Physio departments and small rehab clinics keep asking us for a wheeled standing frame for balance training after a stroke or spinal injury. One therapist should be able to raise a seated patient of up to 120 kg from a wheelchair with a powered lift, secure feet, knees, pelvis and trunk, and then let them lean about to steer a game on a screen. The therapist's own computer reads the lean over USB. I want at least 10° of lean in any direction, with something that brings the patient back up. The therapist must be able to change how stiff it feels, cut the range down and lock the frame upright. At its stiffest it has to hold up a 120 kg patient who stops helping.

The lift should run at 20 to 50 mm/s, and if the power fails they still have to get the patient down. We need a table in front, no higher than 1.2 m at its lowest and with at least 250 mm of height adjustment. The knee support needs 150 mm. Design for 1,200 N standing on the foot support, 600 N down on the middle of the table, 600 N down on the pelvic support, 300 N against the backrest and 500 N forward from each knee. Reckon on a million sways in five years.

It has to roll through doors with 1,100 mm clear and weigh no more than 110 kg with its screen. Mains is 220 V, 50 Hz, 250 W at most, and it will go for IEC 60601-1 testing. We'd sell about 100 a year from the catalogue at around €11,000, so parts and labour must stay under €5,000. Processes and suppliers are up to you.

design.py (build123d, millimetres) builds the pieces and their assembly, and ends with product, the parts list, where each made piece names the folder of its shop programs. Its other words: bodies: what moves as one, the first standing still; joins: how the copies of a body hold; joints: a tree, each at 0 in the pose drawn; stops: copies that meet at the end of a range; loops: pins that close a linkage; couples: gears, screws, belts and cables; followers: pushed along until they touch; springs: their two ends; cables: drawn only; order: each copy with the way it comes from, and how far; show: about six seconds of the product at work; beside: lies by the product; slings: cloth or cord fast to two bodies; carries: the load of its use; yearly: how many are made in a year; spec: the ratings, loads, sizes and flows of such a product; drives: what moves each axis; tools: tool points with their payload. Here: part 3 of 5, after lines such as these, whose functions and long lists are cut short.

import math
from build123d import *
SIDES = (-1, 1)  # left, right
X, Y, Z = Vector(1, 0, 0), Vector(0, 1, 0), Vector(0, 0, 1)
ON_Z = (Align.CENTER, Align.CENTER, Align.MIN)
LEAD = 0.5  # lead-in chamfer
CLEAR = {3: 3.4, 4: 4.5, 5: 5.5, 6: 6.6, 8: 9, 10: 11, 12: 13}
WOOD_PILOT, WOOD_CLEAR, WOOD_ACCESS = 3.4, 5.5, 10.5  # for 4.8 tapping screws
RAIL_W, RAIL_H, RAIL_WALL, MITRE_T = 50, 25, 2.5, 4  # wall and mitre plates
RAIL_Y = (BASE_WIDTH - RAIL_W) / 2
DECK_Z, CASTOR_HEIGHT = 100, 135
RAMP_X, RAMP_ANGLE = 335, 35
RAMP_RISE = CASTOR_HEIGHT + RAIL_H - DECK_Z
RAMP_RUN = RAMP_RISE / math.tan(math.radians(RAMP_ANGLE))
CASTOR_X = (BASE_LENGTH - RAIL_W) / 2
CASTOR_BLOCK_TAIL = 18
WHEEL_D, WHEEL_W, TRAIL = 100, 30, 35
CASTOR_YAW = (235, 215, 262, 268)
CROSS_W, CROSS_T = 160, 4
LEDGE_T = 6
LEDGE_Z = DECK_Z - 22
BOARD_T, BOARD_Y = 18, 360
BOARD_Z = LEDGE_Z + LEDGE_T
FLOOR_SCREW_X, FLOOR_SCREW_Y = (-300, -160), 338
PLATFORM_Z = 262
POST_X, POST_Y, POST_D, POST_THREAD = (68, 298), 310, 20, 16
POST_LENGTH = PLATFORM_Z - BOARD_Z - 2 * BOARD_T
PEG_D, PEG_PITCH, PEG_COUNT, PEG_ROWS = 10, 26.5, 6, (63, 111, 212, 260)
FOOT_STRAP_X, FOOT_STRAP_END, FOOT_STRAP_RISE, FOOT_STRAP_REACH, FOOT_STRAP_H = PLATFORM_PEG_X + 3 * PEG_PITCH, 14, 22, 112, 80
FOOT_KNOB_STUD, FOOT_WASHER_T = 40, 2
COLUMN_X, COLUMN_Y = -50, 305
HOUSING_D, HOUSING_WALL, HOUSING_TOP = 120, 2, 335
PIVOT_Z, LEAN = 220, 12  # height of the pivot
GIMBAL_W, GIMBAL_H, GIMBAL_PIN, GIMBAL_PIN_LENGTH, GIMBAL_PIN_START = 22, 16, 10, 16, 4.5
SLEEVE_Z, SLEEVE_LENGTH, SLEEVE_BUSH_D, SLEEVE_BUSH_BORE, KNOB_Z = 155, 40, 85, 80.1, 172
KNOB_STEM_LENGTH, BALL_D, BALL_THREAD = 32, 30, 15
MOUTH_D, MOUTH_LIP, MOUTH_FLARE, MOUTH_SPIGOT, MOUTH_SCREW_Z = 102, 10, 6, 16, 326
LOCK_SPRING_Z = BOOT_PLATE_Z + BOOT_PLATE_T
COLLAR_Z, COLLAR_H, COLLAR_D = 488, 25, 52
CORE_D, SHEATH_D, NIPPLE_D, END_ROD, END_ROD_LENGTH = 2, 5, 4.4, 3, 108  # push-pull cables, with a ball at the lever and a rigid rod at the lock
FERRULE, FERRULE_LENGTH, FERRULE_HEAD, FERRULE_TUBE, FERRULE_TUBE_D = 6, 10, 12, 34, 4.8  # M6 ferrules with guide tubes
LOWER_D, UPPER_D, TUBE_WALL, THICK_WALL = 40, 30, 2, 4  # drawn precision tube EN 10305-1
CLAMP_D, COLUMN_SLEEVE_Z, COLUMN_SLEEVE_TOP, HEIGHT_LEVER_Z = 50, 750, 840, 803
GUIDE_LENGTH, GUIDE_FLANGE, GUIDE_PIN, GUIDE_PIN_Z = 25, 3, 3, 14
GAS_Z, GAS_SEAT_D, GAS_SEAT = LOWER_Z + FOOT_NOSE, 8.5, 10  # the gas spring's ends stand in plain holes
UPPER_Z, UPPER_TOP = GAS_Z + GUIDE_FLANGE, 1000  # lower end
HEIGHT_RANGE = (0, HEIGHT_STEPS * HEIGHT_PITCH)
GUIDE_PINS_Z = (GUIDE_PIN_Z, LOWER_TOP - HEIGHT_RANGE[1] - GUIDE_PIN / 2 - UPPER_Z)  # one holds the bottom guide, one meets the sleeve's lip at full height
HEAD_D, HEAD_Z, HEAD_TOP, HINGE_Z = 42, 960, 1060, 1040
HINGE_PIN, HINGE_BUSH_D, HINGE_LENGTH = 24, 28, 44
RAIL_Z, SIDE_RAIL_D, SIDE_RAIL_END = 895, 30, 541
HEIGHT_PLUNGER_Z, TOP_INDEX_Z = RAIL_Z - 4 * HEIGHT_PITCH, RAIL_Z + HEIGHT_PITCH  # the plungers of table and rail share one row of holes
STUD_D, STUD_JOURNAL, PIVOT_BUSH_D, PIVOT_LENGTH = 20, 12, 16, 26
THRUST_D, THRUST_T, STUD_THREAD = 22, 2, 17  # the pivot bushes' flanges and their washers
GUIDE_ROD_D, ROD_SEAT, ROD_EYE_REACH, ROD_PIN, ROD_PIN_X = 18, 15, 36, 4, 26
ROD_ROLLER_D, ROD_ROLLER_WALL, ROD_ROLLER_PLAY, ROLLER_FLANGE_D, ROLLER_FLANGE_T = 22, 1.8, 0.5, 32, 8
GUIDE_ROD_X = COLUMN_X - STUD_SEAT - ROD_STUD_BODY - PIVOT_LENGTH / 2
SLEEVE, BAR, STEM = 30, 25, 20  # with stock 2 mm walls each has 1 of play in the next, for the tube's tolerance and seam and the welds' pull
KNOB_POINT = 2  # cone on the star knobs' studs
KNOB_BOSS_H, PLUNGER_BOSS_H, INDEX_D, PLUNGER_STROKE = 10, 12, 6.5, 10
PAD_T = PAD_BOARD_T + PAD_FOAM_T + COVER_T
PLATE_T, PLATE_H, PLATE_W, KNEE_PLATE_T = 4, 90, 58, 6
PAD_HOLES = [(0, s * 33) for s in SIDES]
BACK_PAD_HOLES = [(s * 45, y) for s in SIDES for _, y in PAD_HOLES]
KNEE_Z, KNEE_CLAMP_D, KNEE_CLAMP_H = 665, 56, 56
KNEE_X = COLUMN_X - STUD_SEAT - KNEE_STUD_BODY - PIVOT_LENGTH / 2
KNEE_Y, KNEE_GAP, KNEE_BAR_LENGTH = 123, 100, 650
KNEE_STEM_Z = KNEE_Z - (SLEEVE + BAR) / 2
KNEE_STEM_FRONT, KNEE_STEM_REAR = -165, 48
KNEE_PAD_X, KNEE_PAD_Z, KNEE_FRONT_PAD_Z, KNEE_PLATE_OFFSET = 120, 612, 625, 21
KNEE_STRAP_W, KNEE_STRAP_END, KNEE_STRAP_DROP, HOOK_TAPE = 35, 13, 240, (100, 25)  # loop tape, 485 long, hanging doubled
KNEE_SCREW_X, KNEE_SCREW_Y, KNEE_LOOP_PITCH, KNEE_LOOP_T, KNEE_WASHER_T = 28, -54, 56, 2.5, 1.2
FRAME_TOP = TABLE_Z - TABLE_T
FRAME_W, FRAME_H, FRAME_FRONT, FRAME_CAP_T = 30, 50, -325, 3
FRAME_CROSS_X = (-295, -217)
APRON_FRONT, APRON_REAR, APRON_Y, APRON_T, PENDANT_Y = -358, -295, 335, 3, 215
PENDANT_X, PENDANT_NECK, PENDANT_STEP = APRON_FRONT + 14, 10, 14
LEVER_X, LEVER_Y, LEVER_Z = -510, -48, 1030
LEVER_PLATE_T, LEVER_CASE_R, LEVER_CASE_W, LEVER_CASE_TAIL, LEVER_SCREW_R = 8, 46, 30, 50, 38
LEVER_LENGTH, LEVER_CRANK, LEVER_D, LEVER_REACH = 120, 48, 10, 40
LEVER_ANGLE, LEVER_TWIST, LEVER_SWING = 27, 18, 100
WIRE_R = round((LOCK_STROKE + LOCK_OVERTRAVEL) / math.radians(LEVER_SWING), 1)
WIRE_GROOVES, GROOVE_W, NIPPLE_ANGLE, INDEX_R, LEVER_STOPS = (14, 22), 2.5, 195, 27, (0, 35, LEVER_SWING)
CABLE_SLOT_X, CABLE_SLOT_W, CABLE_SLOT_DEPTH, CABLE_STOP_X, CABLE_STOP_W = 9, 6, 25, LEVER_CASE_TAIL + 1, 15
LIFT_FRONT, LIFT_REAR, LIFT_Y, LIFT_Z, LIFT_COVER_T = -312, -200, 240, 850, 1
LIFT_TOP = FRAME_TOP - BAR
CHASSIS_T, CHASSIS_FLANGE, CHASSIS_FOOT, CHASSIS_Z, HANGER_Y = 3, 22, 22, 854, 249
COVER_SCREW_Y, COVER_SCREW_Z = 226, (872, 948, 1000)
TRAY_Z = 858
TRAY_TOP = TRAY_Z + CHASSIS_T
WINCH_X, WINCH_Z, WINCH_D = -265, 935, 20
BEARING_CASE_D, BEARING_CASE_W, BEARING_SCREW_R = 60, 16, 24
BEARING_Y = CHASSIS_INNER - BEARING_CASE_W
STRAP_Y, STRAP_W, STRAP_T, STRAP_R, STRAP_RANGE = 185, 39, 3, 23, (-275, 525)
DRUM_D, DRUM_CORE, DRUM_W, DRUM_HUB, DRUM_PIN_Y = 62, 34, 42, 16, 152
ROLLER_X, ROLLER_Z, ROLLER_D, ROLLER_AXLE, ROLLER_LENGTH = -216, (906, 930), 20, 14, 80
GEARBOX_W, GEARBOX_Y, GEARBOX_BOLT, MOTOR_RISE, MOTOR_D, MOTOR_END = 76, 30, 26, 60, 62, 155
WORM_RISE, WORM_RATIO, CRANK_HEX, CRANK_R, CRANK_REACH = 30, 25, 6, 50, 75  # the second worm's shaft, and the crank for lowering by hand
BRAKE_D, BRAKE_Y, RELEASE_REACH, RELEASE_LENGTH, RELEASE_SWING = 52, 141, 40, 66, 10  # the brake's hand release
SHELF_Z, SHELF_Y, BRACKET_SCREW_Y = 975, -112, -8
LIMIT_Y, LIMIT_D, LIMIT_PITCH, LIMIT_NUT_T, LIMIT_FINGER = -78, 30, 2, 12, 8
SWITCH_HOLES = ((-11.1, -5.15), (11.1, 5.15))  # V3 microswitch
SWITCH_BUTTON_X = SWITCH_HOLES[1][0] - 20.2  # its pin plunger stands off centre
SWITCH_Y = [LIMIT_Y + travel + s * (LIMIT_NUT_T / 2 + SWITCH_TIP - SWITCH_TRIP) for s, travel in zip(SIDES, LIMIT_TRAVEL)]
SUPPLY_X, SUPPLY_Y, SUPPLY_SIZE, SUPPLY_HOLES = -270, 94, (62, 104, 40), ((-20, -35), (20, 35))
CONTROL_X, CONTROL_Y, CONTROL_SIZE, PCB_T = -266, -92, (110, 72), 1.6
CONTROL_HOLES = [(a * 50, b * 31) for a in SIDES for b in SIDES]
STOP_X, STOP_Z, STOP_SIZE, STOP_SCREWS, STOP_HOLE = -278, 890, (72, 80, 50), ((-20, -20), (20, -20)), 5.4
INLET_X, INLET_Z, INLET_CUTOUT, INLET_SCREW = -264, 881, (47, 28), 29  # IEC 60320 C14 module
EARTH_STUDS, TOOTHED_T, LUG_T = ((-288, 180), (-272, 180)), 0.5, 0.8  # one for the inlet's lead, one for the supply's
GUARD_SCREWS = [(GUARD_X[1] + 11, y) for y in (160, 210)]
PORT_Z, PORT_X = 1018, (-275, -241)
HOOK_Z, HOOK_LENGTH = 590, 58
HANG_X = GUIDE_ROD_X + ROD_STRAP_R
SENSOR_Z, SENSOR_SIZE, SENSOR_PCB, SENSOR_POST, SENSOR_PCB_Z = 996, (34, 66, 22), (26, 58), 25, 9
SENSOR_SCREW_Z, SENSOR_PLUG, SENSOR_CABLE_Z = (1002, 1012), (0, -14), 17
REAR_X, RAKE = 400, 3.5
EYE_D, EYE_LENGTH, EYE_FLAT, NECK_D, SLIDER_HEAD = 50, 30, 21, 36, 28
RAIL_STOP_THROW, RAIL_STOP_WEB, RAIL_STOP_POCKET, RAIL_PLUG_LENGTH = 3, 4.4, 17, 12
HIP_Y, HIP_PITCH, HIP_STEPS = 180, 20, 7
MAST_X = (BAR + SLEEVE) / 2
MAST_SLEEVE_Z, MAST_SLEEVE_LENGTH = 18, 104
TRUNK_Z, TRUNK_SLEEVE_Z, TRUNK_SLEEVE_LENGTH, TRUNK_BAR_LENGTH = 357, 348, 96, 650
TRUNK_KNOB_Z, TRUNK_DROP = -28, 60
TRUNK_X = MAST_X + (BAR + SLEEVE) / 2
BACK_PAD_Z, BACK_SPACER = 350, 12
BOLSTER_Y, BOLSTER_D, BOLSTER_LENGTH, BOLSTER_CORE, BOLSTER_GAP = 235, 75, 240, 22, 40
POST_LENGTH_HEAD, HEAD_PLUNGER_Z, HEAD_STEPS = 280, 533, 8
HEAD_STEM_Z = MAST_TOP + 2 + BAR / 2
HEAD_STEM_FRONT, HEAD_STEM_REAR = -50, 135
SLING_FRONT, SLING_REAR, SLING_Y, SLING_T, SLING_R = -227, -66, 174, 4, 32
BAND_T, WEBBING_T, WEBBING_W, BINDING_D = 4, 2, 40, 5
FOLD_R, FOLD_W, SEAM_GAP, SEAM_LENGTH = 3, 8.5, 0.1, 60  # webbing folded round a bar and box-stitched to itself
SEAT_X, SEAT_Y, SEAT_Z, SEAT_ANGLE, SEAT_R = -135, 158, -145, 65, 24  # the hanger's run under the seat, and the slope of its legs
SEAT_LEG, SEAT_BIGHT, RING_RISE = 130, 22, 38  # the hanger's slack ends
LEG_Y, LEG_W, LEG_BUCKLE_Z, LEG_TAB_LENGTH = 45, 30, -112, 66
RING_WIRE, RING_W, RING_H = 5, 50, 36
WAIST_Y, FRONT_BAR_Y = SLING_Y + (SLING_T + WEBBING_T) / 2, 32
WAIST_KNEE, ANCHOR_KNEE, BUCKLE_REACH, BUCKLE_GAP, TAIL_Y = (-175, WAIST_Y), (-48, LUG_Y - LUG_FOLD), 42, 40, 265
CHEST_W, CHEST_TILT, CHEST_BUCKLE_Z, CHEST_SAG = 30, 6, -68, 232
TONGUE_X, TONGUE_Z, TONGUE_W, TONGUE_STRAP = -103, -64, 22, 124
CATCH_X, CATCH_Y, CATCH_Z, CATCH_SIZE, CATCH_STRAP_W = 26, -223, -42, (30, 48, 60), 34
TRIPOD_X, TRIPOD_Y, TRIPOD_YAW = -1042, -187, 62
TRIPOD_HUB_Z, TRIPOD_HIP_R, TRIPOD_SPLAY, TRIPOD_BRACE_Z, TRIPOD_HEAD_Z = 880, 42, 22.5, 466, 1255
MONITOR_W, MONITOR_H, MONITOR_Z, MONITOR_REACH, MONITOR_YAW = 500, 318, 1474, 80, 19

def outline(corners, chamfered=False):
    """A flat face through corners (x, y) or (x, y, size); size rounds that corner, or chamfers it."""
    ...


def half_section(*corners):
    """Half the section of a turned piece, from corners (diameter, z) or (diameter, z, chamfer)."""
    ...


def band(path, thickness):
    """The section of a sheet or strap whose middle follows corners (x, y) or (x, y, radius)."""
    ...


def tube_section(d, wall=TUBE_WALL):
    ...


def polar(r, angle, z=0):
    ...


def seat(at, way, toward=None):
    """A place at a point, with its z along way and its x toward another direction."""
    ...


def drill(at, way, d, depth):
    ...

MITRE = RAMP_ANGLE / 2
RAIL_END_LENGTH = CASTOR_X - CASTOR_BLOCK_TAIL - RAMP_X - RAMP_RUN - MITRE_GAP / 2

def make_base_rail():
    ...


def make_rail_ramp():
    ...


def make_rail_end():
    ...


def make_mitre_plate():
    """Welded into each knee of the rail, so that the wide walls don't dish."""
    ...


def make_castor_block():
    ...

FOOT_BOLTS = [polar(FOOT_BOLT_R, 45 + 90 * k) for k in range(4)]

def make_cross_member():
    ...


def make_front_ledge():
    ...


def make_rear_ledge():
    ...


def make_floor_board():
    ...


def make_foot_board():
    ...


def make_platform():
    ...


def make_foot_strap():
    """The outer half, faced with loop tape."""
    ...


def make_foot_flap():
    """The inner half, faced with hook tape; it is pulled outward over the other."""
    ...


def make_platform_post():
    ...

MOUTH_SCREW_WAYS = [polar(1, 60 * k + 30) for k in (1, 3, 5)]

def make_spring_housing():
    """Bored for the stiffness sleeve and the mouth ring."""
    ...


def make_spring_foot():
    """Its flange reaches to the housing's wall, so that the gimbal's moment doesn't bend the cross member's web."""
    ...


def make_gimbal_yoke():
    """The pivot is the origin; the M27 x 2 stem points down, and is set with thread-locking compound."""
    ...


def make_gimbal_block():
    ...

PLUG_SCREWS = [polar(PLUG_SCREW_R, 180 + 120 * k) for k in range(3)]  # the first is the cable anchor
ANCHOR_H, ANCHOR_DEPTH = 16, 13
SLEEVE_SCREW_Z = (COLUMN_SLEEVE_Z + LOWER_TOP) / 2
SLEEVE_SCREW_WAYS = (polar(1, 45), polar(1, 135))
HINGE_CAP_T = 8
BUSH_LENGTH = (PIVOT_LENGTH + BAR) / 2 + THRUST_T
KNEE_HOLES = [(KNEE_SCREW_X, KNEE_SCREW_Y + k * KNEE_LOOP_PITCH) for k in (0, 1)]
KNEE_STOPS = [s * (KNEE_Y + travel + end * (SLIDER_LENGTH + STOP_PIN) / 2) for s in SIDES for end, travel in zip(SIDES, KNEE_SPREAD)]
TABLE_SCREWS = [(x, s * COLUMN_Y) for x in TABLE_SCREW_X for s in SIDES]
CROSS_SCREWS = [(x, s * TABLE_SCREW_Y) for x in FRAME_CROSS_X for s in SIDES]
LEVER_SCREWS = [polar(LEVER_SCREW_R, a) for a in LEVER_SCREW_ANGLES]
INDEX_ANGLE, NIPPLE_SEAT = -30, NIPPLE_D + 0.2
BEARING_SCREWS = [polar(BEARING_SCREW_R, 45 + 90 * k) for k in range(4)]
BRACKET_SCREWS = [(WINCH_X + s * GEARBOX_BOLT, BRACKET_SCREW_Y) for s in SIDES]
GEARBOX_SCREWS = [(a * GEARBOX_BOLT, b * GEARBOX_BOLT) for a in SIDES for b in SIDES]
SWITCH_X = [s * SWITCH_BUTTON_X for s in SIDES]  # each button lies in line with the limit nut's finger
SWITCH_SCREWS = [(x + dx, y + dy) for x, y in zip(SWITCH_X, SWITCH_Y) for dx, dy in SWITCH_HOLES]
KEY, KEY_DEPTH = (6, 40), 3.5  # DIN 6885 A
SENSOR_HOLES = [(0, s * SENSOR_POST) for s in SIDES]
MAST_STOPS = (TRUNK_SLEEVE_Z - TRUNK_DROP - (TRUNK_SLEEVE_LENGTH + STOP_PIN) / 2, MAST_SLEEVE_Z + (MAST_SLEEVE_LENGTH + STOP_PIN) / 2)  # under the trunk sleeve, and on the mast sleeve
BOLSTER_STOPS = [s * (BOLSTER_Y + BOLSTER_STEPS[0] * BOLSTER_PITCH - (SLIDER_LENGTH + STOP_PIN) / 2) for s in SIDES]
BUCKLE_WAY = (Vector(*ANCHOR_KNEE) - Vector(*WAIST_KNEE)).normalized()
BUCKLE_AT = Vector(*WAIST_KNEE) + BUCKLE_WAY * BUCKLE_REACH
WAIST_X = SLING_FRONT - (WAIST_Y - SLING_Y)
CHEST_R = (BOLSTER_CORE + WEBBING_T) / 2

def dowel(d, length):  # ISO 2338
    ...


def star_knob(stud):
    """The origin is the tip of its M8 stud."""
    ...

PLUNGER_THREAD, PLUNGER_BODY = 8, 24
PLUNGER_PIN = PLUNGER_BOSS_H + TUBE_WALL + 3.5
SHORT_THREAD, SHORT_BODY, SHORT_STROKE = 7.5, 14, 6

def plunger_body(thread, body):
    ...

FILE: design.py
def plunger_knob(pin, body, r):
    top = body + 2 * r
    with BuildPart() as part:
        revolve(Plane.XZ * outline([(0, -pin), (3, -pin, 1), (3, body), (9, body), (8, top - 11, 6), (r, top - 6, 1), (r, top, 4), (0, top)]), Axis.Z)
    return part.part


def make_plunger_body():
    return plunger_body(PLUNGER_THREAD, PLUNGER_BODY)


def make_plunger_knob():
    return plunger_knob(PLUNGER_PIN, PLUNGER_BODY, 15)


def make_short_plunger_body():
    return plunger_body(SHORT_THREAD, SHORT_BODY)


def make_short_plunger_knob():
    return plunger_knob(SHORT_THREAD + SHORT_STROKE - 0.5, SHORT_BODY, 12.5)


def make_ferrule():
    """Crimped on the sheath; the origin is its shoulder. Its tube guides the core or the end rod, so that they can't bow."""
    bore, tip = END_ROD + 0.2, -FERRULE_LENGTH - FERRULE_TUBE
    with BuildPart() as part:
        revolve(half_section((bore, tip), (FERRULE_TUBE_D, tip), (FERRULE_TUBE_D, -FERRULE_LENGTH), (FERRULE, -FERRULE_LENGTH, LEAD), (FERRULE, 0), (7.5, 0), (7.5, FERRULE_HEAD, LEAD), (bore, FERRULE_HEAD)), Axis.Z)
    return part.part


def make_nipple():
    with BuildPart() as part:
        Sphere(NIPPLE_D / 2)
    return part.part


def make_castor_stem():
    with BuildPart() as part:
        revolve(half_section((0, CASTOR_HEIGHT - 20), (20, CASTOR_HEIGHT - 20), (20, CASTOR_HEIGHT - 6), (46, CASTOR_HEIGHT - 6), (46, CASTOR_HEIGHT, 2),
                             (12, CASTOR_HEIGHT), (12, CASTOR_HEIGHT + RAIL_H + 15, 1), (0, CASTOR_HEIGHT + RAIL_H + 15)), Axis.Z)
    return part.part


def make_castor_fork():
    """The wheel trails along x, under the brake pedal."""
    top, axle, inner = CASTOR_HEIGHT - 6.1, WHEEL_D / 2, WHEEL_W + 6
    with BuildPart() as part:
        revolve(half_section((0, top - 20), (56, top - 20), (56, top, 5), (20.2, top), (20.2, top - 14), (0, top - 14)), Axis.Z)
        cheek = outline([(-20, top - 16), (-14, 85, 20), (TRAIL - 6, axle - 16, 9), (TRAIL + 15, axle - 10, 9), (TRAIL + 8, top - 16)])
        for s in SIDES:
            extrude(Plane.XZ.offset(s * (inner / 2 + 1.5)) * cheek, 1.5, both=True)
        extrude(Plane.XZ * band([(20, top - 14), (55, top - 14, 10), (72, top - 28, 10), (92, top - 25)], 5), inner / 2 + 1, both=True)
        drill((60, 0, top), -Z, 14, 30)
        with Locations((TRAIL, 0, axle)):
            Cylinder(5, inner + 2, rotation=(90, 0, 0))
            with Locations(*[(0, s * (inner / 2 + 4), 0) for s in SIDES]):
                Cylinder(8, 5, rotation=(90, 0, 0))
    return part.part


def make_castor_hub():
    w = WHEEL_W / 2
    half = [(10.2, w + 2.8), (24, w + 2.8), (30, w - 5), (62, w - 5), (66, w - 1), (72, w - 1)]
    with BuildPart() as part:
        revolve(half_section(*half, *[(d, -z) for d, z in half[::-1]]), Axis.Z)
    return part.part


def make_castor_tyre():
    w = WHEEL_W / 2
    with BuildPart() as part:
        revolve(Plane.XZ * outline([(36, -w), (WHEEL_D / 2, -w, 11), (WHEEL_D / 2, w, 11), (36, w)]), Axis.Z)
    return part.part


GAS_STROKE, GAS_GLAND, GAS_ROOM = HEIGHT_RANGE[1] + 10, 20, 1.5  # the room lies between cylinder and bottom guide


def make_gas_rod():
    """The origin is the top of the column's foot."""
    top = GUIDE_FLANGE + GAS_GLAND + GAS_STROKE + 3
    with BuildPart() as part:
        revolve(half_section((0, -GAS_SEAT), (8, -GAS_SEAT, 1.5), (8, top - 8), (15.8, top - 8), (15.8, top), (0, top)), Axis.Z)
    return part.part

def make_gas_cylinder():
    top, bottom = UPPER_TOP - GAS_Z, GUIDE_FLANGE + GAS_ROOM
    gland = GUIDE_FLANGE + GAS_GLAND
    with BuildPart() as part:
        revolve(half_section((8.1, bottom), (19, bottom, 1), (19, top, 1), (8, top), (8, top + GAS_SEAT - 2, 1.5), (0, top + GAS_SEAT - 2), (0, top - 15), (16, top - 15), (16, gland), (8.1, gland)), Axis.Z)
    return part.part


def make_gearmotor():
    """Double worm gearbox with the motor and its brake above the hollow shaft, which runs along y."""
    r, brake = GEARBOX_W / 2, BRAKE_D / 2
    with BuildPart() as part:
        extrude(Plane.XZ * outline([(-r, -r, 8), (r, -r, 8), (r, MOTOR_RISE + 33, 30), (-r, MOTOR_RISE + 33, 30)]), GEARBOX_Y, both=True)
        revolve(Plane.XY.offset(MOTOR_RISE) * outline([(0, GEARBOX_Y), (MOTOR_D / 2, GEARBOX_Y), (MOTOR_D / 2, MOTOR_END - 28, 2), (brake, MOTOR_END - 28), (brake, MOTOR_END, 3), (0, MOTOR_END)]), Axis((0, 0, MOTOR_RISE), Y))
        drill((0, -GEARBOX_Y, 0), Y, 32.1, 2 * GEARBOX_Y)
        drill((-r, 0, WORM_RISE), X, 12.1, GEARBOX_W - 6)
        drill((-12.1, 0, WORM_RISE), X, 29, 24.2)
        for s in SIDES:
            drill((0, BRAKE_Y, MOTOR_RISE + s * brake), Z * -s, 5.1, 5)
        for x, z in GEARBOX_SCREWS:
            drill((x, -GEARBOX_Y, z), Y, 6, 14)
    return part.part


def make_gearmotor_worm():
    """The second stage's worm; its shaft ends in a hexagon socket for the crank, at the origin."""
    r = GEARBOX_W / 2
    with BuildPart() as part:
        revolve(half_section((0, 0), (12, 0), (12, r - 12), (27, r - 12), (27, r + 12), (12, r + 12), (12, GEARBOX_W - 7), (0, GEARBOX_W - 7)), Axis.Z)
        with BuildSketch():
            RegularPolygon(CRANK_HEX / 2 + 0.05, 6, major_radius=False)
        extrude(amount=10, mode=Mode.SUBTRACT)
    return part.part


def make_brake_yoke():
    """The brake's hand release, which its springs return; it swings about z, and the lever screws into its boss."""
    inner = BRAKE_D / 2 + 2
    with BuildPart() as part:
        extrude(Plane.XZ * tube_section(2 * inner + 6, 3), 4, both=True)
        split(bisect_by=Plane.YZ.offset(4), keep=Keep.BOTTOM)
        for s in SIDES:
            with Locations(seat((0, 0, s * (inner + 1)), Z * -s)):
                Cylinder(2.5, 7, align=ON_Z)
        with Locations((-(RELEASE_REACH + inner + 1) / 2, 0, 0)):
            Box(RELEASE_REACH - inner - 1, 10, 12)
        drill((-RELEASE_REACH, 0, 0), X, 6, 10)
    return part.part


def make_brake_lever():
    with BuildPart() as part:
        revolve(half_section((0, -8), (6, -8, LEAD), (6, RELEASE_LENGTH), (0, RELEASE_LENGTH)), Axis.Z)
        with Locations((0, 0, RELEASE_LENGTH)):
            Sphere(9)
    return part.part


def make_crank():
    """Its shank points to -z from the arm, and its handle stands out on x."""
    with BuildPart() as part:
        with BuildSketch():
            with Locations((CRANK_R / 2, 0)):
                SlotCenterToCenter(CRANK_R, 14)
        extrude(amount=4)
        with BuildSketch():
            Circle(3.75)
        extrude(amount=12 - CRANK_REACH)
        with BuildSketch():
            RegularPolygon(CRANK_HEX / 2, 6, major_radius=False)
        extrude(amount=-CRANK_REACH)
        with Locations((CRANK_R, 0, 4)):
            Cylinder(7, 45, align=ON_Z)
    return part.part


def make_gearmotor_output():
    with BuildPart() as part:
        Cylinder(16, 2 * GEARBOX_Y, rotation=(90, 0, 0))
        drill((0, -GEARBOX_Y, 0), Y, WINCH_D + 0.04, 2 * GEARBOX_Y)
        Box(KEY[0] + 0.04, 2 * GEARBOX_Y, WINCH_D / 2 + 2.8, align=ON_Z, mode=Mode.SUBTRACT)
    return part.part


def make_power_supply():
    with BuildPart() as part:
        Box(*SUPPLY_SIZE, align=ON_Z)
        for x, y in SUPPLY_HOLES:
            drill((x, y, 0), Z, 3, 6)
    return part.part


def make_limit_switch():
    """V3 microswitch lying on its side; the button faces +y."""
    with BuildPart() as part:
        Box(28, 16, 10, align=ON_Z)
        for x, y in SWITCH_HOLES:
            drill((x, y, 0), Z, 3.1, 10)
        drill((SWITCH_BUTTON_X, 8, 5), -Y, 4.1, 7)
    return part.part


def make_switch_button():
    with BuildPart() as part:
        Cylinder(2, 7, align=ON_Z)
    return part.part


def make_mains_inlet():
    with BuildPart() as part:
        with BuildSketch():
            SlotOverall(2 * INLET_SCREW + 10, INLET_CUTOUT[1] + 5)
            Rectangle(INLET_CUTOUT[0] + 4, INLET_CUTOUT[1] + 5)
            with GridLocations(2 * INLET_SCREW, 0, 2, 1):
                Circle(CLEAR[3] / 2, mode=Mode.SUBTRACT)
        extrude(amount=3)
        with BuildSketch():
            Rectangle(INLET_CUTOUT[0] - 0.4, INLET_CUTOUT[1] - 0.4)
        extrude(amount=-26)
        with Locations((-10, 0, -13)):
            Box(17, 24, 16, align=ON_Z, mode=Mode.SUBTRACT)
        with Locations((15, 0, 3)):
            Box(10, 17, 3, align=ON_Z)
    return part.part


def make_usb_socket():  # M12
    with BuildPart() as part:
        revolve(half_section((0, -18), (12, -18), (12, 0), (17, 0), (17, 3, 1), (0, 3)), Axis.Z)
        Box(9, 3.2, 12, mode=Mode.SUBTRACT)
    return part.part


def make_panel_nut():  # ISO 4035 M12 x 1.5
    with BuildPart() as part:
        with BuildSketch():
            RegularPolygon(7.5, 6, major_radius=False)
            Circle(6, mode=Mode.SUBTRACT)
        extrude(amount=3)
    return part.part


def make_stop_box():
    w, h, depth = STOP_SIZE
    with BuildPart() as part:
        with BuildSketch():
            RectangleRounded(w, h, 5)
        extrude(amount=depth)
        fillet(part.edges().group_by(Axis.Z)[-1], 2)
        with BuildSketch(Plane.XY.offset(depth - 16)):  # the lid's seam
            Rectangle(w + 2, h + 2)
            RectangleRounded(w - 1.2, h - 1.2, 4.4, mode=Mode.SUBTRACT)
        extrude(amount=0.8, mode=Mode.SUBTRACT)
        with Locations((0, 0, depth)):
            Cylinder(15, 9, align=ON_Z)
        with Locations(seat((0, h / 2, depth / 2), Y)):
            Cylinder(12, 32, align=ON_Z)
        drill((0, h / 2 + 32, depth / 2), -Y, 7, 40)
        drill((0, 0, depth + 9), -Z, 22, 20)
        with Locations((0, 0, depth)):
            with GridLocations(w - 12, h - 12, 2, 2):
                Cylinder(2.5, 4, mode=Mode.SUBTRACT)
        for x, y in STOP_SCREWS:
            drill((x, y, 0), Z, CLEAR[4], depth)
            drill((x, y, 4), Z, 8, depth)
    return part.part


def make_stop_button():
    with BuildPart() as part:
        revolve(Plane.XZ * outline([(0, -5), (10.9, -5), (10.9, 18), (20, 20, 1), (20, 32, 8), (0, 33)]), Axis.Z)
    return part.part


def make_pendant():
    """Hangs by the button on its neck, whose underside is the origin; the step under it drops into the keyhole."""
    with BuildPart() as part:
        with BuildSketch(Plane.XY.offset(-12)):
            RectangleRounded(22, 46, 8)
        extrude(amount=-115)
        revolve(half_section((0, -12), (PENDANT_NECK, -12), (PENDANT_NECK, -APRON_T), (PENDANT_STEP, -APRON_T), (PENDANT_STEP, 0), (20, 0), (20, 4, 1.5), (0, 4)), Axis.Z)
        with Locations(*[seat((-11, 0, z), -X) for z in (-38, -66)]):
            Cylinder(10, 1.5, align=ON_Z)
    return part.part


HOOK_RING = 16


def make_hook():
    """Snap hook with a slot for the webbing at the origin; it hangs toward -y."""
    w = STRAP_W / 2
    with BuildPart() as part:
        with BuildSketch():
            add(outline([(-w - 6, 7, 4), (w + 6, 7, 4), (w + 6, -10, 4), (6, -30), (-6, -30), (-w - 6, -10, 4)]))
            add(outline([(-w - 1, 2, 1.5), (w + 1, 2, 1.5), (w + 1, -7, 1.5), (0, -22, 2), (-w - 1, -7, 1.5)]), mode=Mode.SUBTRACT)
            with Locations((0, HOOK_RING - HOOK_LENGTH)):
                Circle(HOOK_RING + 2)
                Circle(HOOK_RING - 2, mode=Mode.SUBTRACT)
        extrude(amount=2, both=True)
    return part.part


def make_sling_ring():
    """Welded D-ring; the middle of its bar is the origin."""
    w = RING_W / 2
    path = outline([(-w, 0, 4), (w, 0, 4), (w, RING_H, w - 1), (-w, RING_H, w - 1)]).outer_wire()
    with BuildPart() as part:
        with BuildSketch(Plane(path @ 0, z_dir=path % 0)):
            Circle(RING_WIRE / 2)
        sweep(path=path)
    return part.part


def buckle(width):
    with BuildPart() as part:
        Box(BUCKLE_GAP + 20, 10, width + 8)
        fillet(part.edges().filter_by(Axis.Y), 6)
        with GridLocations(BUCKLE_GAP + 12, 0, 2, 1):
            Box(12, WEBBING_T + 0.1, width + 0.2, mode=Mode.SUBTRACT)
    return part.part


def make_front_buckle():
    """Each waist strap is pulled tight round one of its bars."""
    bar = FOLD_W - WEBBING_T
    with BuildPart() as part:
        Box(2 * (FRONT_BAR_Y + bar), 10, WEBBING_W + 10)
        fillet(part.edges().filter_by(Axis.Y), 3)
        with GridLocations(2 * FRONT_BAR_Y, 0, 2, 1):
            Box(2 * bar + 2, 10, WEBBING_W + 1, mode=Mode.SUBTRACT)
        with GridLocations(2 * FRONT_BAR_Y + bar, 0, 2, 1):
            Cylinder(bar / 2 - 0.05, WEBBING_W + 2)
    return part.part


def make_belt_tongue():
    """Its slot for the webbing is the origin; it hangs toward -y."""
    w, blade = CATCH_SIZE[1] / 2, TONGUE_W / 2
    with BuildPart() as part:
        extrude(outline([(-w, 0, 3), (w, 0, 3), (w, -18, 6), (blade, -32), (-blade, -32), (-w, -18, 6)]), 4, both=True)
        with BuildSketch():
            add(outline([(-blade, -32), (blade, -32), (blade, -60, 8), (-blade, -60, 8)]))
            with Locations((0, -48)):
                RectangleRounded(11, 10, 2, mode=Mode.SUBTRACT)
        extrude(amount=1.5, both=True)
        Box(CATCH_STRAP_W + 0.2, 20, WEBBING_T + 0.1, mode=Mode.SUBTRACT)
    return part.part


def make_hook_tape():
    with BuildPart() as part:
        Box(HOOK_TAPE[0], WEBBING_T, HOOK_TAPE[1], align=(Align.MIN, Align.MIN, Align.CENTER))
    return part.part


def make_knee_loop():
    """Footman loop; the origin is its first hole."""
    foot, top, near, far = KNEE_LOOP_T / 2, 8, 8, KNEE_LOOP_PITCH - 8
    with BuildPart() as part:
        extrude(Plane.YZ * band([(-6, foot), (near, foot, 2.5), (near, top, 3), (far, top, 3), (far, foot, 2.5), (KNEE_LOOP_PITCH + 6, foot)], KNEE_LOOP_T), 5, both=True)
        for y in (0, KNEE_LOOP_PITCH):
            drill((0, y, 0), Z, WOOD_CLEAR, KNEE_LOOP_T)
    return part.part


def make_catch():
    """Seat-belt catch; its slot for the webbing is the origin."""
    t, w, h = CATCH_SIZE
    with BuildPart() as part:
        with Locations((0, 0, -h)):
            Box(t, w, h, align=ON_Z)
        fillet(part.edges().filter_by(Axis.Z), 5)
        Box(WEBBING_T + 0.1, CATCH_STRAP_W + 0.2, 20, mode=Mode.SUBTRACT)
        with Locations((0, 0, -h)):
            Box(3.5, TONGUE_W + 1, 28, align=ON_Z, mode=Mode.SUBTRACT)
    return part.part


def make_catch_button():
    t, w, h = CATCH_SIZE
    with BuildPart() as part:
        with BuildSketch(Plane.XY.offset(-h)):
            RectangleRounded(t - 4, w - 6, 3)
            Rectangle(3.5, TONGUE_W + 1, mode=Mode.SUBTRACT)
        extrude(amount=-4)
    return part.part


def make_earth_lug():  # M4 ring terminal
    with BuildPart() as part:
        extrude(outline([(-4.5, -4.5, 4), (15, -4.5, 2), (15, 4.5, 2), (-4.5, 4.5, 4)]), LUG_T)
        with Locations((12, 0, 2.5)):
            Cylinder(2.4, 8, rotation=(0, 90, 0))
        drill((0, 0, 0), Z, 4.3, LUG_T)
    return part.part


TRIPOD_LEG = (TRIPOD_HUB_Z - 12) / math.cos(math.radians(TRIPOD_SPLAY))
TRIPOD_LOCK = (TRIPOD_HUB_Z - TRIPOD_BRACE_Z) / math.cos(math.radians(TRIPOD_SPLAY))
TRIPOD_BRACE_R = TRIPOD_HIP_R + TRIPOD_LOCK * math.sin(math.radians(TRIPOD_SPLAY))


def make_tripod_hub():
    """Crown with the three leg sockets and the crank of the centre column."""
    with BuildPart() as part:
        revolve(half_section((20, -15), (48, -15), (48, 48, 3), (20, 48)), Axis.Z)
        for k in range(3):
            with Locations(Rot(0, 0, 120 * k) * Pos(TRIPOD_HIP_R, 0, 0) * Rot(0, -TRIPOD_SPLAY, 0)):
                with Locations((0, 0, -45)):
                    Cylinder(18, 50, align=ON_Z)
                with Locations((-4, 0, 3)):
                    Sphere(21)
        with Locations(Rot(0, 0, -35)):
            with Locations((36, 0, -8)):
                Box(30, 12, 14)
            with Locations((52, 0, -68)):
                Box(9, 16, 134)
            with Locations((52, -24, -128)):
                Cylinder(6, 48, rotation=(90, 0, 0))
    return part.part


def make_tripod_leg():
    with BuildPart() as part:
        revolve(half_section((0, 45), (28, 45), (28, TRIPOD_LOCK), (22, TRIPOD_LOCK), (22, TRIPOD_LEG - 45), (0, TRIPOD_LEG - 45)), Axis.Z)
    return part.part


def make_tripod_lock():
    with BuildPart() as part:
        revolve(half_section((28, TRIPOD_LOCK - 20), (38, TRIPOD_LOCK - 20, 2), (38, TRIPOD_LOCK + 22, 4), (22, TRIPOD_LOCK + 22), (22, TRIPOD_LOCK), (28, TRIPOD_LOCK)), Axis.Z)
    return part.part


def make_tripod_foot():
    with BuildPart() as part:
        revolve(half_section((22, TRIPOD_LEG - 65), (32, TRIPOD_LEG - 65, 2), (32, TRIPOD_LEG - 22, 3), (16, TRIPOD_LEG - 22), (16, TRIPOD_LEG), (0, TRIPOD_LEG), (0, TRIPOD_LEG - 45), (22, TRIPOD_LEG - 45)), Axis.Z)
        with Locations((0, 0, TRIPOD_LEG)):
            Sphere(12)
    return part.part


def make_tripod_column():
    with BuildPart() as part:
        revolve(half_section((0, TRIPOD_BRACE_Z + 12), (26, TRIPOD_BRACE_Z + 12), (26, TRIPOD_HUB_Z - 15), (20, TRIPOD_HUB_Z - 15), (20, TRIPOD_HEAD_Z - 45), (38, TRIPOD_HEAD_Z - 45, 2), (38, TRIPOD_HEAD_Z - 28, 2),
                             (24, TRIPOD_HEAD_Z - 28), (24, TRIPOD_HEAD_Z - 8), (70, TRIPOD_HEAD_Z - 8, 2), (70, TRIPOD_HEAD_Z), (6.35, TRIPOD_HEAD_Z), (6.35, TRIPOD_HEAD_Z + 7), (0, TRIPOD_HEAD_Z + 7)), Axis.Z)  # 1/4-20
        with Locations(seat((0, 0, TRIPOD_HEAD_Z - 16), polar(1, -25))):  # the head's lock knob
            Cylinder(3, 28, align=ON_Z)
            with Locations((0, 0, 28)):
                Cylinder(7, 10, align=ON_Z)
    return part.part


def make_tripod_spider():
    """The braces' ring, with its ballast hook."""
    with BuildPart() as part:
        Cylinder(24, 24)
        with Locations((0, 0, -30)):
            Cylinder(4, 20, align=ON_Z)
        with BuildSketch(Plane.XZ.offset(-3)):
            with Locations((0, -42)):
                Circle(17)
                Circle(11, mode=Mode.SUBTRACT)
            with Locations((-14, -38)):
                Rectangle(14, 12, mode=Mode.SUBTRACT)
        extrude(amount=6)
    return part.part


def make_tripod_brace():
    lean = math.radians(TRIPOD_SPLAY)
    tip = lambda z: (TRIPOD_BRACE_R - 19 / math.cos(lean) - z * math.tan(lean), z)
    with BuildPart() as part:
        extrude(Plane.XZ * outline([(24, -5), tip(-5), tip(5), (24, 5)]), 5, both=True)
    return part.part


def make_monitor():
    """The screen faces +x; the origin is the foot of its neck, with a 1/4-20 thread."""
    z = MONITOR_Z - TRIPOD_HEAD_Z
    with BuildPart() as part:
        for back, inset in ((0, 0), (18, 0), (40, 70)):
            with BuildSketch(Plane.YZ.offset(MONITOR_REACH - back)):
                with Locations((0, z)):
                    RectangleRounded(MONITOR_W - 2 * inset, MONITOR_H - 2 * inset, 6)
        loft(ruled=True)
        with Locations((MONITOR_REACH, 0, z)):
            Box(6, MONITOR_W - 32, MONITOR_H - 32, mode=Mode.SUBTRACT)
        extrude(Plane.XZ * outline([(-14, 0), (14, 0), (MONITOR_REACH - 34, 70, 30), (MONITOR_REACH - 22, z), (MONITOR_REACH - 48, z, 8), (MONITOR_REACH - 54, 72, 30), (-14, 20, 20)]), 13, both=True)
        with Locations((0, 0, 16)):
            Box(MONITOR_REACH + 20, 9, 40, align=ON_Z, mode=Mode.SUBTRACT)  # between the neck's two cheeks
        drill((0, 0, 0), Z, 6.35, 9)
    return part.part


def make_screen():
    with BuildPart() as part:
        with Locations((MONITOR_REACH - 2.5, 0, MONITOR_Z - TRIPOD_HEAD_Z)):
            Box(1, MONITOR_W - 35, MONITOR_H - 35)
    return part.part


# Places. Where there are two, the left comes first.

CORNERS = [(a, b) for a in SIDES for b in SIDES]
END_TURNS = [Rot(0, 0, 0 if a > 0 else 180) for a, _ in CORNERS]
CASTORS = [Pos(a * CASTOR_X, b * RAIL_Y, 0) for a, b in CORNERS]
FORKS = [place * Rot(0, 0, yaw) for place, yaw in zip(CASTORS, CASTOR_YAW)]
WHEELS = [fork * seat((TRAIL, 0, WHEEL_D / 2), Y) for fork in FORKS]
RAIL_FRAMES = [Pos(0, b * RAIL_Y, DECK_Z - RAIL_H / 2) * turn for (_, b), turn in zip(CORNERS, END_TURNS)]
MITRE_PLATES = [frame * seat(at, X.rotate(Axis.Y, -MITRE), Y) for frame in RAIL_FRAMES for at in ((RAMP_X, 0, 0), (RAMP_X + RAMP_RUN, 0, RAMP_RISE))]
POSTS = [Pos(x, s * POST_Y, BOARD_Z + BOARD_T) for x in POST_X for s in SIDES]
COLUMNS = [Pos(COLUMN_X, s * COLUMN_Y, 0) for s in SIDES]
REAR = Pos(REAR_X, 0, RAIL_Z) * Rot(0, -RAKE, 0)
REAR_BACK, REAR_UP = X.rotate(Axis.Y, -RAKE), Z.rotate(Axis.Y, -RAKE)
LEVER = seat((LEVER_X, LEVER_Y, LEVER_Z), -Y, X)
WINCH = Pos(WINCH_X, 0, WINCH_Z)
SENSOR = COLUMNS[0] * seat((0, HEAD_D / 2, SENSOR_Z), Y, -X)
CONTROL = Pos(CONTROL_X, CONTROL_Y, TRAY_Z + 8) * Rot(0, 0, 90)
STOP = seat((STOP_X, -LIFT_Y, STOP_Z), -Y, X)
INLET = seat((INLET_X, LIFT_Y, INLET_Z), Y, X)
TRIPOD = Pos(TRIPOD_X, TRIPOD_Y, 0) * Rot(0, 0, TRIPOD_YAW)
TRIPOD_LEGS = [TRIPOD * Rot(0, 0, 120 * k) * Pos(TRIPOD_HIP_R, 0, TRIPOD_HUB_Z) * Rot(0, 180 - TRIPOD_SPLAY, 0) for k in range(3)]
MONITOR = Pos(TRIPOD_X, TRIPOD_Y, TRIPOD_HEAD_Z) * Rot(0, 0, MONITOR_YAW)


def on_columns(z):
    return [column * Pos(0, 0, z) for column in COLUMNS]


def on_locks(z):
    """On both columns, turned so that the cable lies on the inner side."""
    return [place * Rot(0, 0, 90 * s) for place, s in zip(on_columns(z), SIDES)]


def on_both(frames, *places):
    return [frame * place for frame in frames for place in places]


def spot(frame, at=(0, 0, 0)):
    return (frame * Pos(at)).position


def handed(z):
    """On both columns, the right one turned over so that its lever lies outside too."""
    return [place * Rot(90 + 90 * s, 0, 0) for place, s in zip(on_columns(z), SIDES)]


def handle(frame, side, r, degrees):
    """A clamp lever on the outer side of a tube of radius r; its handle is turned up from the rear by degrees."""
    return frame * seat((0, side * r, 0), Y * side, X.rotate(Axis.Y, -degrees))


def outward(frames, *args):
    return [handle(frame, s, *args) for frame, s in zip(frames, SIDES)]


KNEES = [Pos(0, s * KNEE_Y, 0) for s in SIDES]
KNEE_SLIDERS = on_both(KNEES, seat((KNEE_X, 0, KNEE_Z), Y, -X))
KNEE_SLEEVES = on_both(KNEES, seat((KNEE_X, 0, KNEE_STEM_Z), X, -Z))
KNEE_SIDE_PADS = on_both(KNEES, *[seat((KNEE_PAD_X, s * (KNEE_GAP / 2 + PAD_T), KNEE_PAD_Z), Y * -s, X) for s in SIDES])
KNEE_FRONT_PADS = on_both(KNEES, seat((KNEE_STEM_REAR + PLATE_T, 0, KNEE_FRONT_PAD_Z), X, Y))
HIP_SLIDERS = [REAR * seat((0, s * HIP_Y, 0), Y, X) for s in SIDES]
HIP_PADS = [REAR * seat((-SLEEVE / 2 - PLATE_T, s * HIP_Y, 0), -X, Y) for s in SIDES]
BOLSTER_SLIDERS = [REAR * seat((TRUNK_X, s * BOLSTER_Y, TRUNK_Z), Y, X) for s in SIDES]
BOLSTERS = [REAR * seat((TRUNK_X - SLEEVE / 2, s * BOLSTER_Y, TRUNK_Z), -X, Y) for s in SIDES]
HEAD_SLEEVE = REAR * seat((MAST_X, 0, HEAD_STEM_Z), X, Z)
HEAD_PAD = REAR * seat((HEAD_STEM_FRONT - PLATE_T, 0, HEAD_STEM_Z), -X, Y)
BACK = REAR * seat((MAST_X - SLEEVE / 2 - BACK_SPACER - PLATE_T, 0, BACK_PAD_Z), -X, Y)
KNEE_BAR = seat((KNEE_X, 0, KNEE_Z), -Y, X)
TRUNK_BAR = REAR * seat((TRUNK_X, 0, TRUNK_Z), Y, X)
MAST_SLEEVE = REAR * Pos(MAST_X, 0, MAST_SLEEVE_Z)
TRUNK_SLEEVE = REAR * Pos(MAST_X, 0, TRUNK_SLEEVE_Z) * Rot(0, 0, 90)
PADS = KNEE_SIDE_PADS + KNEE_FRONT_PADS + HIP_PADS + [HEAD_PAD]
KNOB_BOSSES = [*on_both(KNEE_SLIDERS, seat((SLEEVE / 2, 0, 0), X)), *on_both(KNEE_SLEEVES + [HEAD_SLEEVE], seat((BAR / 2, 0, 0), X)), TRUNK_SLEEVE * seat((SLEEVE / 2, 0, TRUNK_KNOB_Z), X)]
PLUNGER_BOSSES = [*on_both(HIP_SLIDERS + BOLSTER_SLIDERS, seat((SLEEVE / 2, 0, 0), X)), REAR * seat((MAST_X + SLEEVE / 2, 0, 0), X), REAR * seat((MAST_X + BAR / 2, 0, HEAD_PLUNGER_Z), X)]
KNOB_SINK = INDEX_D / 2 - (4 - KNOB_POINT)  # the knee stems' knobs sit in holes
STAR_KNOBS = [boss * Pos(0, 0, -(SLEEVE - BAR) / 2 - KNOB_SINK * (k in (2, 3))) for k, boss in enumerate(KNOB_BOSSES)]
PLUNGERS = on_both(PLUNGER_BOSSES, Pos(0, 0, PLUNGER_BOSS_H))
SHORT_PLUNGERS = [LEVER * seat(polar(INDEX_R, INDEX_ANGLE, -LEVER_PLATE_T), -Z), *on_both(on_locks(HEIGHT_PLUNGER_Z) + on_locks(RAIL_Z), seat((-CLAMP_D / 2, 0, 0), -X))]
RAIL_ENDS = [seat((SIDE_RAIL_END, s * COLUMN_Y, RAIL_Z), X, -Z) for s in SIDES]
RAIL_STOPS = on_both(RAIL_ENDS, Pos(RAIL_STOP_THROW, 0, 0))
RAIL_SLIDERS = [seat((REAR_X - EYE_LENGTH / 2 - 0.15, s * COLUMN_Y, RAIL_Z), X, Y * s) for s in SIDES]
CLAMP_LEVERS = [*outward(on_columns(KNEE_Z), LOWER_D / 2, 186), *outward(on_columns(HEIGHT_LEVER_Z), UPPER_D / 2, 192),
                *[handle(frame, s, UPPER_D / 2, degrees) for frame, s, degrees in zip(on_columns(RAIL_Z), SIDES, (0, 85))],
                *[handle(Pos(spot(slider, (0, 0, -SLIDER_HEAD / 2))), s, SIDE_RAIL_D / 2, degrees) for slider, s, degrees in zip(RAIL_SLIDERS, SIDES, (220, 90))]]
COLUMN_SLEEVES = [place * Rot(0, 0, 90 + 90 * s) for place, s in zip(on_columns(COLUMN_SLEEVE_Z), SIDES)]
KNOB_STEMS = on_both(COLUMNS, seat((-HOUSING_D / 2, 0, KNOB_Z), -X))
LEVER_ROD = LEVER * Pos(0, 0, LEVER_REACH) * Rot(0, 0, 180 - LEVER_ANGLE) * Rot(-90 - LEVER_TWIST, 0, 0)
BALL_KNOBS = [*on_both(KNOB_STEMS, Pos(0, 0, KNOB_STEM_LENGTH)), LEVER_ROD * seat((LEVER_LENGTH, LEVER_CRANK - BALL_THREAD, 0), Y)]
ROD_PIVOTS = [seat((GUIDE_ROD_X, s * COLUMN_Y, RAIL_Z), -X, Y * -s) for s in SIDES]
KNEE_PIVOTS = [seat((KNEE_X, s * COLUMN_Y, KNEE_Z), -X) for s in SIDES]
PIVOT_WASHERS = on_both(ROD_PIVOTS + KNEE_PIVOTS, Pos(0, 0, BUSH_LENGTH - PIVOT_LENGTH / 2 + 0.1))
ROD_ROLLERS = [seat((GUIDE_ROD_X, s * ROD_ROLLER_PLAY, RAIL_Z), Y * s, -Z) for s in SIDES]
KNEE_STRAPS = on_both(KNEE_SIDE_PADS[::2], seat((*KNEE_HOLES[0], 0), -X, Y))
KNEE_LOOPS = on_both(KNEE_SIDE_PADS[1::2], seat((*KNEE_HOLES[0], 0), -Z, -X))
LEVER_FERRULES = [LEVER * seat((CABLE_STOP_X + FERRULE_LENGTH, WIRE_R, z), X) for z in WIRE_GROOVES]
LOCK_FERRULES = on_both(on_locks(COLLAR_Z + COLLAR_H), Pos(PLUG_SCREWS[0]))
NIPPLES = [LEVER * seat(polar(WIRE_R, NIPPLE_ANGLE, z), polar(1, NIPPLE_ANGLE), polar(1, NIPPLE_ANGLE - 90)) for z in WIRE_GROOVES]
END_RODS = on_both(on_locks(LOCK_SPRING_Z + ANCHOR_H - ANCHOR_DEPTH), Pos(PLUG_SCREWS[0]))
HINGES = on_both(COLUMNS, seat((-HINGE_LENGTH / 2 - 0.2, 0, HINGE_Z), X))
GIMBAL_PINS = on_both(on_columns(PIVOT_Z), *[seat(way * GIMBAL_PIN_START, way) for way in (Y, -Y, X, -X)])
BEARINGS = [WINCH * seat((0, s * BEARING_Y, 0), Y * s, X) for s in SIDES]
DRUMS = [WINCH * seat((0, s * STRAP_Y, 0), Y * s, Z) for s in SIDES]
LIMIT = WINCH * seat((0, LIMIT_Y, 0), -Y, X)
SWITCHES = [Pos(WINCH_X + x, y, SHELF_Z) * Rot(0, 0, turn) for x, y, turn in zip(SWITCH_X, SWITCH_Y, (0, 180))]
GLANDS = [seat((PORT_X[1], -LIFT_Y, PORT_Z), -Y), seat((PORT_X[0], LIFT_Y, PORT_Z), Y)]
EARTH_LUGS = [Pos(*at, TRAY_TOP + TOOTHED_T) * Rot(0, 0, -90 * s) for at, s in zip(EARTH_STUDS, SIDES)]
WORM = WINCH * seat((-GEARBOX_W / 2, 0, WORM_RISE), X)
BRAKE = WINCH * Pos(0, BRAKE_Y, MOTOR_RISE)
CATCH = REAR * Pos(CATCH_X, CATCH_Y, CATCH_Z)
USB_SOCKET = seat((PORT_X[1], LIFT_Y, PORT_Z), Y)
PENDANT = Pos(PENDANT_X, PENDANT_Y, FRAME_TOP - FRAME_H)
FOOT_STRAPS = [seat((FOOT_STRAP_X, s * PEG_ROWS[2], PLATFORM_Z), X * -s, Y * -s) for s in SIDES]
FOOT_FLAPS = [seat((FOOT_STRAP_X, s * PEG_ROWS[0], PLATFORM_Z), X * s, Y * s) for s in SIDES]
FOOT_KNOBS = on_both(FOOT_STRAPS + FOOT_FLAPS, seat((0, WEBBING_T + FOOT_WASHER_T - FOOT_KNOB_STUD, 0), Y))
SEAT_WAY = -X.rotate(Axis.Y, SEAT_ANGLE)
SEAT_BAND = REAR * seat((SEAT_X, 0, SEAT_Z), Y.cross(SEAT_WAY), Y)
SLING_RINGS = [SEAT_BAND * seat((s * (SEAT_Y - SEAT_BIGHT + FOLD_W / 2), RING_RISE, 0), Y * -s, Z) for s in SIDES]
LEG_STRAPS = [REAR * seat((0, s * LEG_Y, 0), -Y, X) for s in SIDES]
LEG_BUCKLES = on_both(LEG_STRAPS, seat((WAIST_X, LEG_BUCKLE_Z, 0), Z, Y))
HOOKS = [seat((HANG_X, -STRAP_Y, HOOK_Z), X, Y), SLING_RINGS[1] * seat((2 + RING_WIRE / 2 - RING_W / 2 - HOOK_LENGTH, RING_H - RING_W / 2, 0), Y, -Z)]
CHEST_STRAPS = [REAR * Pos(TRUNK_X - (SLEEVE + BOLSTER_GAP) / 2 + 2, s * BOLSTER_Y, TRUNK_Z) * Rot(0, CHEST_TILT, 0) * seat((0, 0, 0), X, Y) for s in SIDES]
CHEST_BUCKLE = CHEST_STRAPS[0] * seat((-CHEST_R, CHEST_BUCKLE_Z, 0), Z, Y)
TONGUE = REAR * seat((TONGUE_X, BAND_T + (SLING_T + WEBBING_T) / 2 - SLING_Y, TONGUE_Z), -Y, X)
BAR_PLUGS = [*[seat((KNEE_X, s * KNEE_BAR_LENGTH / 2, KNEE_Z), Y * s, X) for s in SIDES], *[REAR * seat((TRUNK_X, s * TRUNK_BAR_LENGTH / 2, TRUNK_Z), Y * s, X) for s in SIDES]]

STEM_PLUGS = [*on_both(KNEES, seat((KNEE_STEM_FRONT, 0, KNEE_STEM_Z), -X, Y)), REAR * seat((HEAD_STEM_REAR, 0, HEAD_STEM_Z), X, Y)]
BELT_SIDES = [REAR * Rot(180, 0, 0), REAR]
BUCKLES = on_both(BELT_SIDES, seat(BUCKLE_AT, Z, BUCKLE_WAY))

# Screws, nuts and pins, by the face that each bears on
SEATS = {
    "Castor nut": on_both(CASTORS, Pos(0, 0, CASTOR_HEIGHT + RAIL_H)),
    "Floor screw": [seat((x, s * FLOOR_SCREW_Y, LEDGE_Z), -Z) for x in FLOOR_SCREW_X for s in SIDES],
    "Post screw": on_both(POSTS, seat((0, 0, -BOARD_T - LEDGE_T), -Z)),
    "Platform screw": on_both(POSTS, Pos(0, 0, POST_LENGTH + BOARD_T)),
    "Foot washer": on_both(FOOT_STRAPS + FOOT_FLAPS, seat((0, WEBBING_T, 0), Y)),
    "Foot knob nut": on_both(FOOT_KNOBS, seat((0, 0, FOOT_KNOB_STUD - FOOT_WASHER_T - WEBBING_T - BOARD_T), -Z)),
    "Foot bolt": on_both(on_columns(DECK_Z - CROSS_T), *[seat(at, -Z) for at in FOOT_BOLTS]),
    "Mouth screw": on_both(on_columns(MOUTH_SCREW_Z), *[seat(way * HOUSING_D / 2, way) for way in MOUTH_SCREW_WAYS]),
    "Boot screw": on_both(on_locks(LOCK_SPRING_Z), *[Pos(at) for at in PLUG_SCREWS[1:]]),
    "Anchor screw": on_both(on_locks(LOCK_SPRING_Z + ANCHOR_H / 2), *[seat(PLUG_SCREWS[0] + Y * s * (END_ROD / 2 + 6), Y * s) for s in SIDES]),
    "Collar screw": on_both(on_locks(COLLAR_Z + COLLAR_H / 2), seat((LOWER_D / 2 + 6, 0, 0), X)),
    "Sleeve screw": on_both(COLUMN_SLEEVES, *[seat(way * (LOWER_D / 2 + 5) + Z * (SLEEVE_SCREW_Z - COLUMN_SLEEVE_Z), way) for way in SLEEVE_SCREW_WAYS]),
    "Pivot screw": on_both(PIVOT_WASHERS, Pos(0, 0, THRUST_T)),
    "Hinge screw": on_both(HINGES, Pos(0, 0, HINGE_LENGTH + 0.4 + HINGE_CAP_T)),
    "Table screw": [seat((x, y, FRAME_TOP - TUBE_WALL), -Z) for x, y in TABLE_SCREWS + CROSS_SCREWS],
    "Lever case screw": [LEVER * seat(at - Z * LEVER_PLATE_T, -Z) for at in LEVER_SCREWS],
    "Lever screw": [LEVER * Pos(0, 0, LEVER_REACH + LEVER_D / 2 + 8)],
    "Hanger screw": [seat((x, s * HANGER_Y, LIFT_TOP - CHASSIS_T), -Z) for x in FRAME_CROSS_X for s in SIDES],
    "Cover screw": [seat((x, s * COVER_SCREW_Y, z), way) for x, way in ((LIFT_REAR, X), (LIFT_FRONT, -X)) for s in SIDES for z in COVER_SCREW_Z],
    "Bearing screw": on_both(BEARINGS, *[Pos(at + Z * (BEARING_CASE_W + CHASSIS_T)) for at in BEARING_SCREWS]),
    "Axle screw": [seat((ROLLER_X, s * LIFT_Y, z), Y * s) for z in ROLLER_Z for s in SIDES],
    "Gearbox screw": [WINCH * seat((x, -GEARBOX_Y - CHASSIS_T, z), -Y) for x, z in GEARBOX_SCREWS],
    "Bracket screw": [seat((x, y, TRAY_Z), -Z) for x, y in BRACKET_SCREWS],
    "Bracket nut": [Pos(x, y, TRAY_TOP + CHASSIS_T) for x, y in BRACKET_SCREWS],
    "Supply screw": [seat((SUPPLY_X + x, SUPPLY_Y + y, TRAY_Z), -Z) for x, y in SUPPLY_HOLES],
    "Control screw": [CONTROL * Pos(x, y, PCB_T) for x, y in CONTROL_HOLES],
    "Switch screw": [Pos(WINCH_X + x, y, SHELF_Z + 10) for x, y in SWITCH_SCREWS],
    "Limit set screw": [LIMIT * Rot(0, 180, 0) * Rot(0, 0, 90) * seat((WINCH_D / 2 + 8, 0, -26), X)],
    "Strap screw": on_both(DRUMS, *[seat((DRUM_CORE / 2, 0, s * 10), X) for s in SIDES]),
    "Inlet screw": [INLET * Pos(s * INLET_SCREW, 0, 3) for s in SIDES],
    "Earth screw": [seat((*at, TRAY_Z), -Z) for at in EARTH_STUDS],
    "Toothed washer": [Pos(*at, TRAY_TOP) for at in EARTH_STUDS],
    "Earth nut": on_both(EARTH_LUGS, Pos(0, 0, LUG_T)),
    "Guard screw": [Pos(*at, TRAY_TOP + LIFT_COVER_T) for at in GUARD_SCREWS],
    "Stop screw": [STOP * Pos(x, y, 4) for x, y in STOP_SCREWS],
    "Stop nut": [STOP * seat((x, y, -CHASSIS_T), -Z) for x, y in STOP_SCREWS],
    "Panel nut": on_both(GLANDS + [USB_SOCKET], seat((0, 0, -CHASSIS_T), -Z)),
    "Sensor screw": [SENSOR * Pos(0, z - SENSOR_Z, 3) for z in SENSOR_SCREW_Z],
    "Lid screw": [SENSOR * Pos(x, y, SENSOR_SIZE[2] + 2.5) for x, y in SENSOR_HOLES],
    "Pad screw": [*[place * seat((x, y, -KNEE_PLATE_T if k < len(KNEE_SIDE_PADS) else -PLATE_T), -Z) for k, place in enumerate(PADS) for x, y in PAD_HOLES], *[BACK * seat((x, y, -PLATE_T), -Z) for x, y in BACK_PAD_HOLES]],
    "Slide stop": [*[KNEE_BAR * seat((0, 0, -z), Y) for z in KNEE_STOPS], *[TRUNK_BAR * seat((0, 0, z), Y) for z in BOLSTER_STOPS], *[REAR * seat((MAST_X, 0, z), Y) for z in MAST_STOPS]],
    "Knee washer": on_both(KNEE_STRAPS, seat((0, WEBBING_T, 0), Y)),
    "Knee screw": [*on_both(KNEE_STRAPS, seat((0, WEBBING_T + KNEE_WASHER_T, 0), Y)), *on_both(KNEE_LOOPS, *[Pos(0, y, KNEE_LOOP_T) for y in (0, KNEE_LOOP_PITCH)])],
    "Rail stop washer": on_both(RAIL_STOPS, Pos(0, 0, RAIL_STOP_WEB)),
    "Rail stop screw": RAIL_STOPS,
    "Cable ferrule": LEVER_FERRULES + LOCK_FERRULES,
    "Cable nipple": NIPPLES,
    "Rod pin": on_both(ROD_PIVOTS, Pos(ROD_PIN_X, 0, 0)),
    "Guide pin": on_both(on_locks(UPPER_Z), *[seat((UPPER_D / 2 - THICK_WALL, 0, z), X) for z in GUIDE_PINS_Z]),
}


def copies(places, piece):
    return [place * piece for place in places]


if __name__ == "__main__":
    assembly = Compound(children=[
        *copies([Pos(0, s * RAIL_Y, DECK_Z - RAIL_H / 2) for s in SIDES], make_base_rail()),  # Base rail
        *copies(on_both(RAIL_FRAMES, Pos(RAMP_X + RAMP_RUN / 2, 0, RAMP_RISE / 2) * Rot(0, -RAMP_ANGLE, 0)), make_rail_ramp()),  # Rail ramp
        *copies(on_both(RAIL_FRAMES, Pos(CASTOR_X - CASTOR_BLOCK_TAIL - RAIL_END_LENGTH / 2, 0, RAMP_RISE)), make_rail_end()),  # Rail end
        *copies(MITRE_PLATES, make_mitre_plate()),  # Mitre plate
        *copies([place * Pos(0, 0, CASTOR_HEIGHT) * turn for place, turn in zip(CASTORS, END_TURNS)], make_castor_block()),  # Castor block
        Pos(COLUMN_X, 0, DECK_Z) * make_cross_member(),  # Cross member-1
        *copies([Pos(sum(FLOOR_SCREW_X) / 2, s * FLOOR_SCREW_Y, LEDGE_Z) * Rot(0, 0, 90 - 90 * s) for s in SIDES], make_front_ledge()),  # Front ledge
        *copies([Pos(sum(POST_X) / 2, s * POST_Y, LEDGE_Z) * Rot(0, 0, 90 - 90 * s) for s in SIDES], make_rear_ledge()),  # Rear ledge
        *copies(on_columns(DECK_Z), make_spring_housing()),  # Spring housing
        *copies(CASTORS, make_castor_stem()),  # Castor stem
        *copies(FORKS, make_castor_fork()),  # Castor fork
        *copies(WHEELS, make_castor_hub()),  # Castor hub
        *copies(WHEELS, make_castor_tyre()),  # Castor tyre
        Pos(0, 0, BOARD_Z) * make_floor_board(),  # Floor board-1
        Pos(0, 0, BOARD_Z) * make_foot_board(),  # Foot board-1
        *copies(POSTS, make_platform_post()),  # Platform post
        Pos(0, 0, PLATFORM_Z - BOARD_T) * make_platform(),  # Platform-1
        *copies(FOOT_STRAPS, make_foot_strap()),  # Foot strap
        *copies(FOOT_FLAPS, make_foot_flap()),  # Foot flap
        *copies(FOOT_KNOBS, star_knob(FOOT_KNOB_STUD)),  # Foot strap knob
        *copies(on_columns(DECK_Z), make_spring_foot()),  # Spring foot
        *copies(on_both(on_columns(PIVOT_Z), Pos(0, 0, 0), Rot(180, 0, 90)), make_gimbal_yoke()),  # Gimbal yoke
        *copies(on_columns(PIVOT_Z), make_gimbal_block()),  # Gimbal block
        *copies(GIMBAL_PINS, dowel(GIMBAL_PIN, GIMBAL_PIN_LENGTH)),  # Gimbal pin
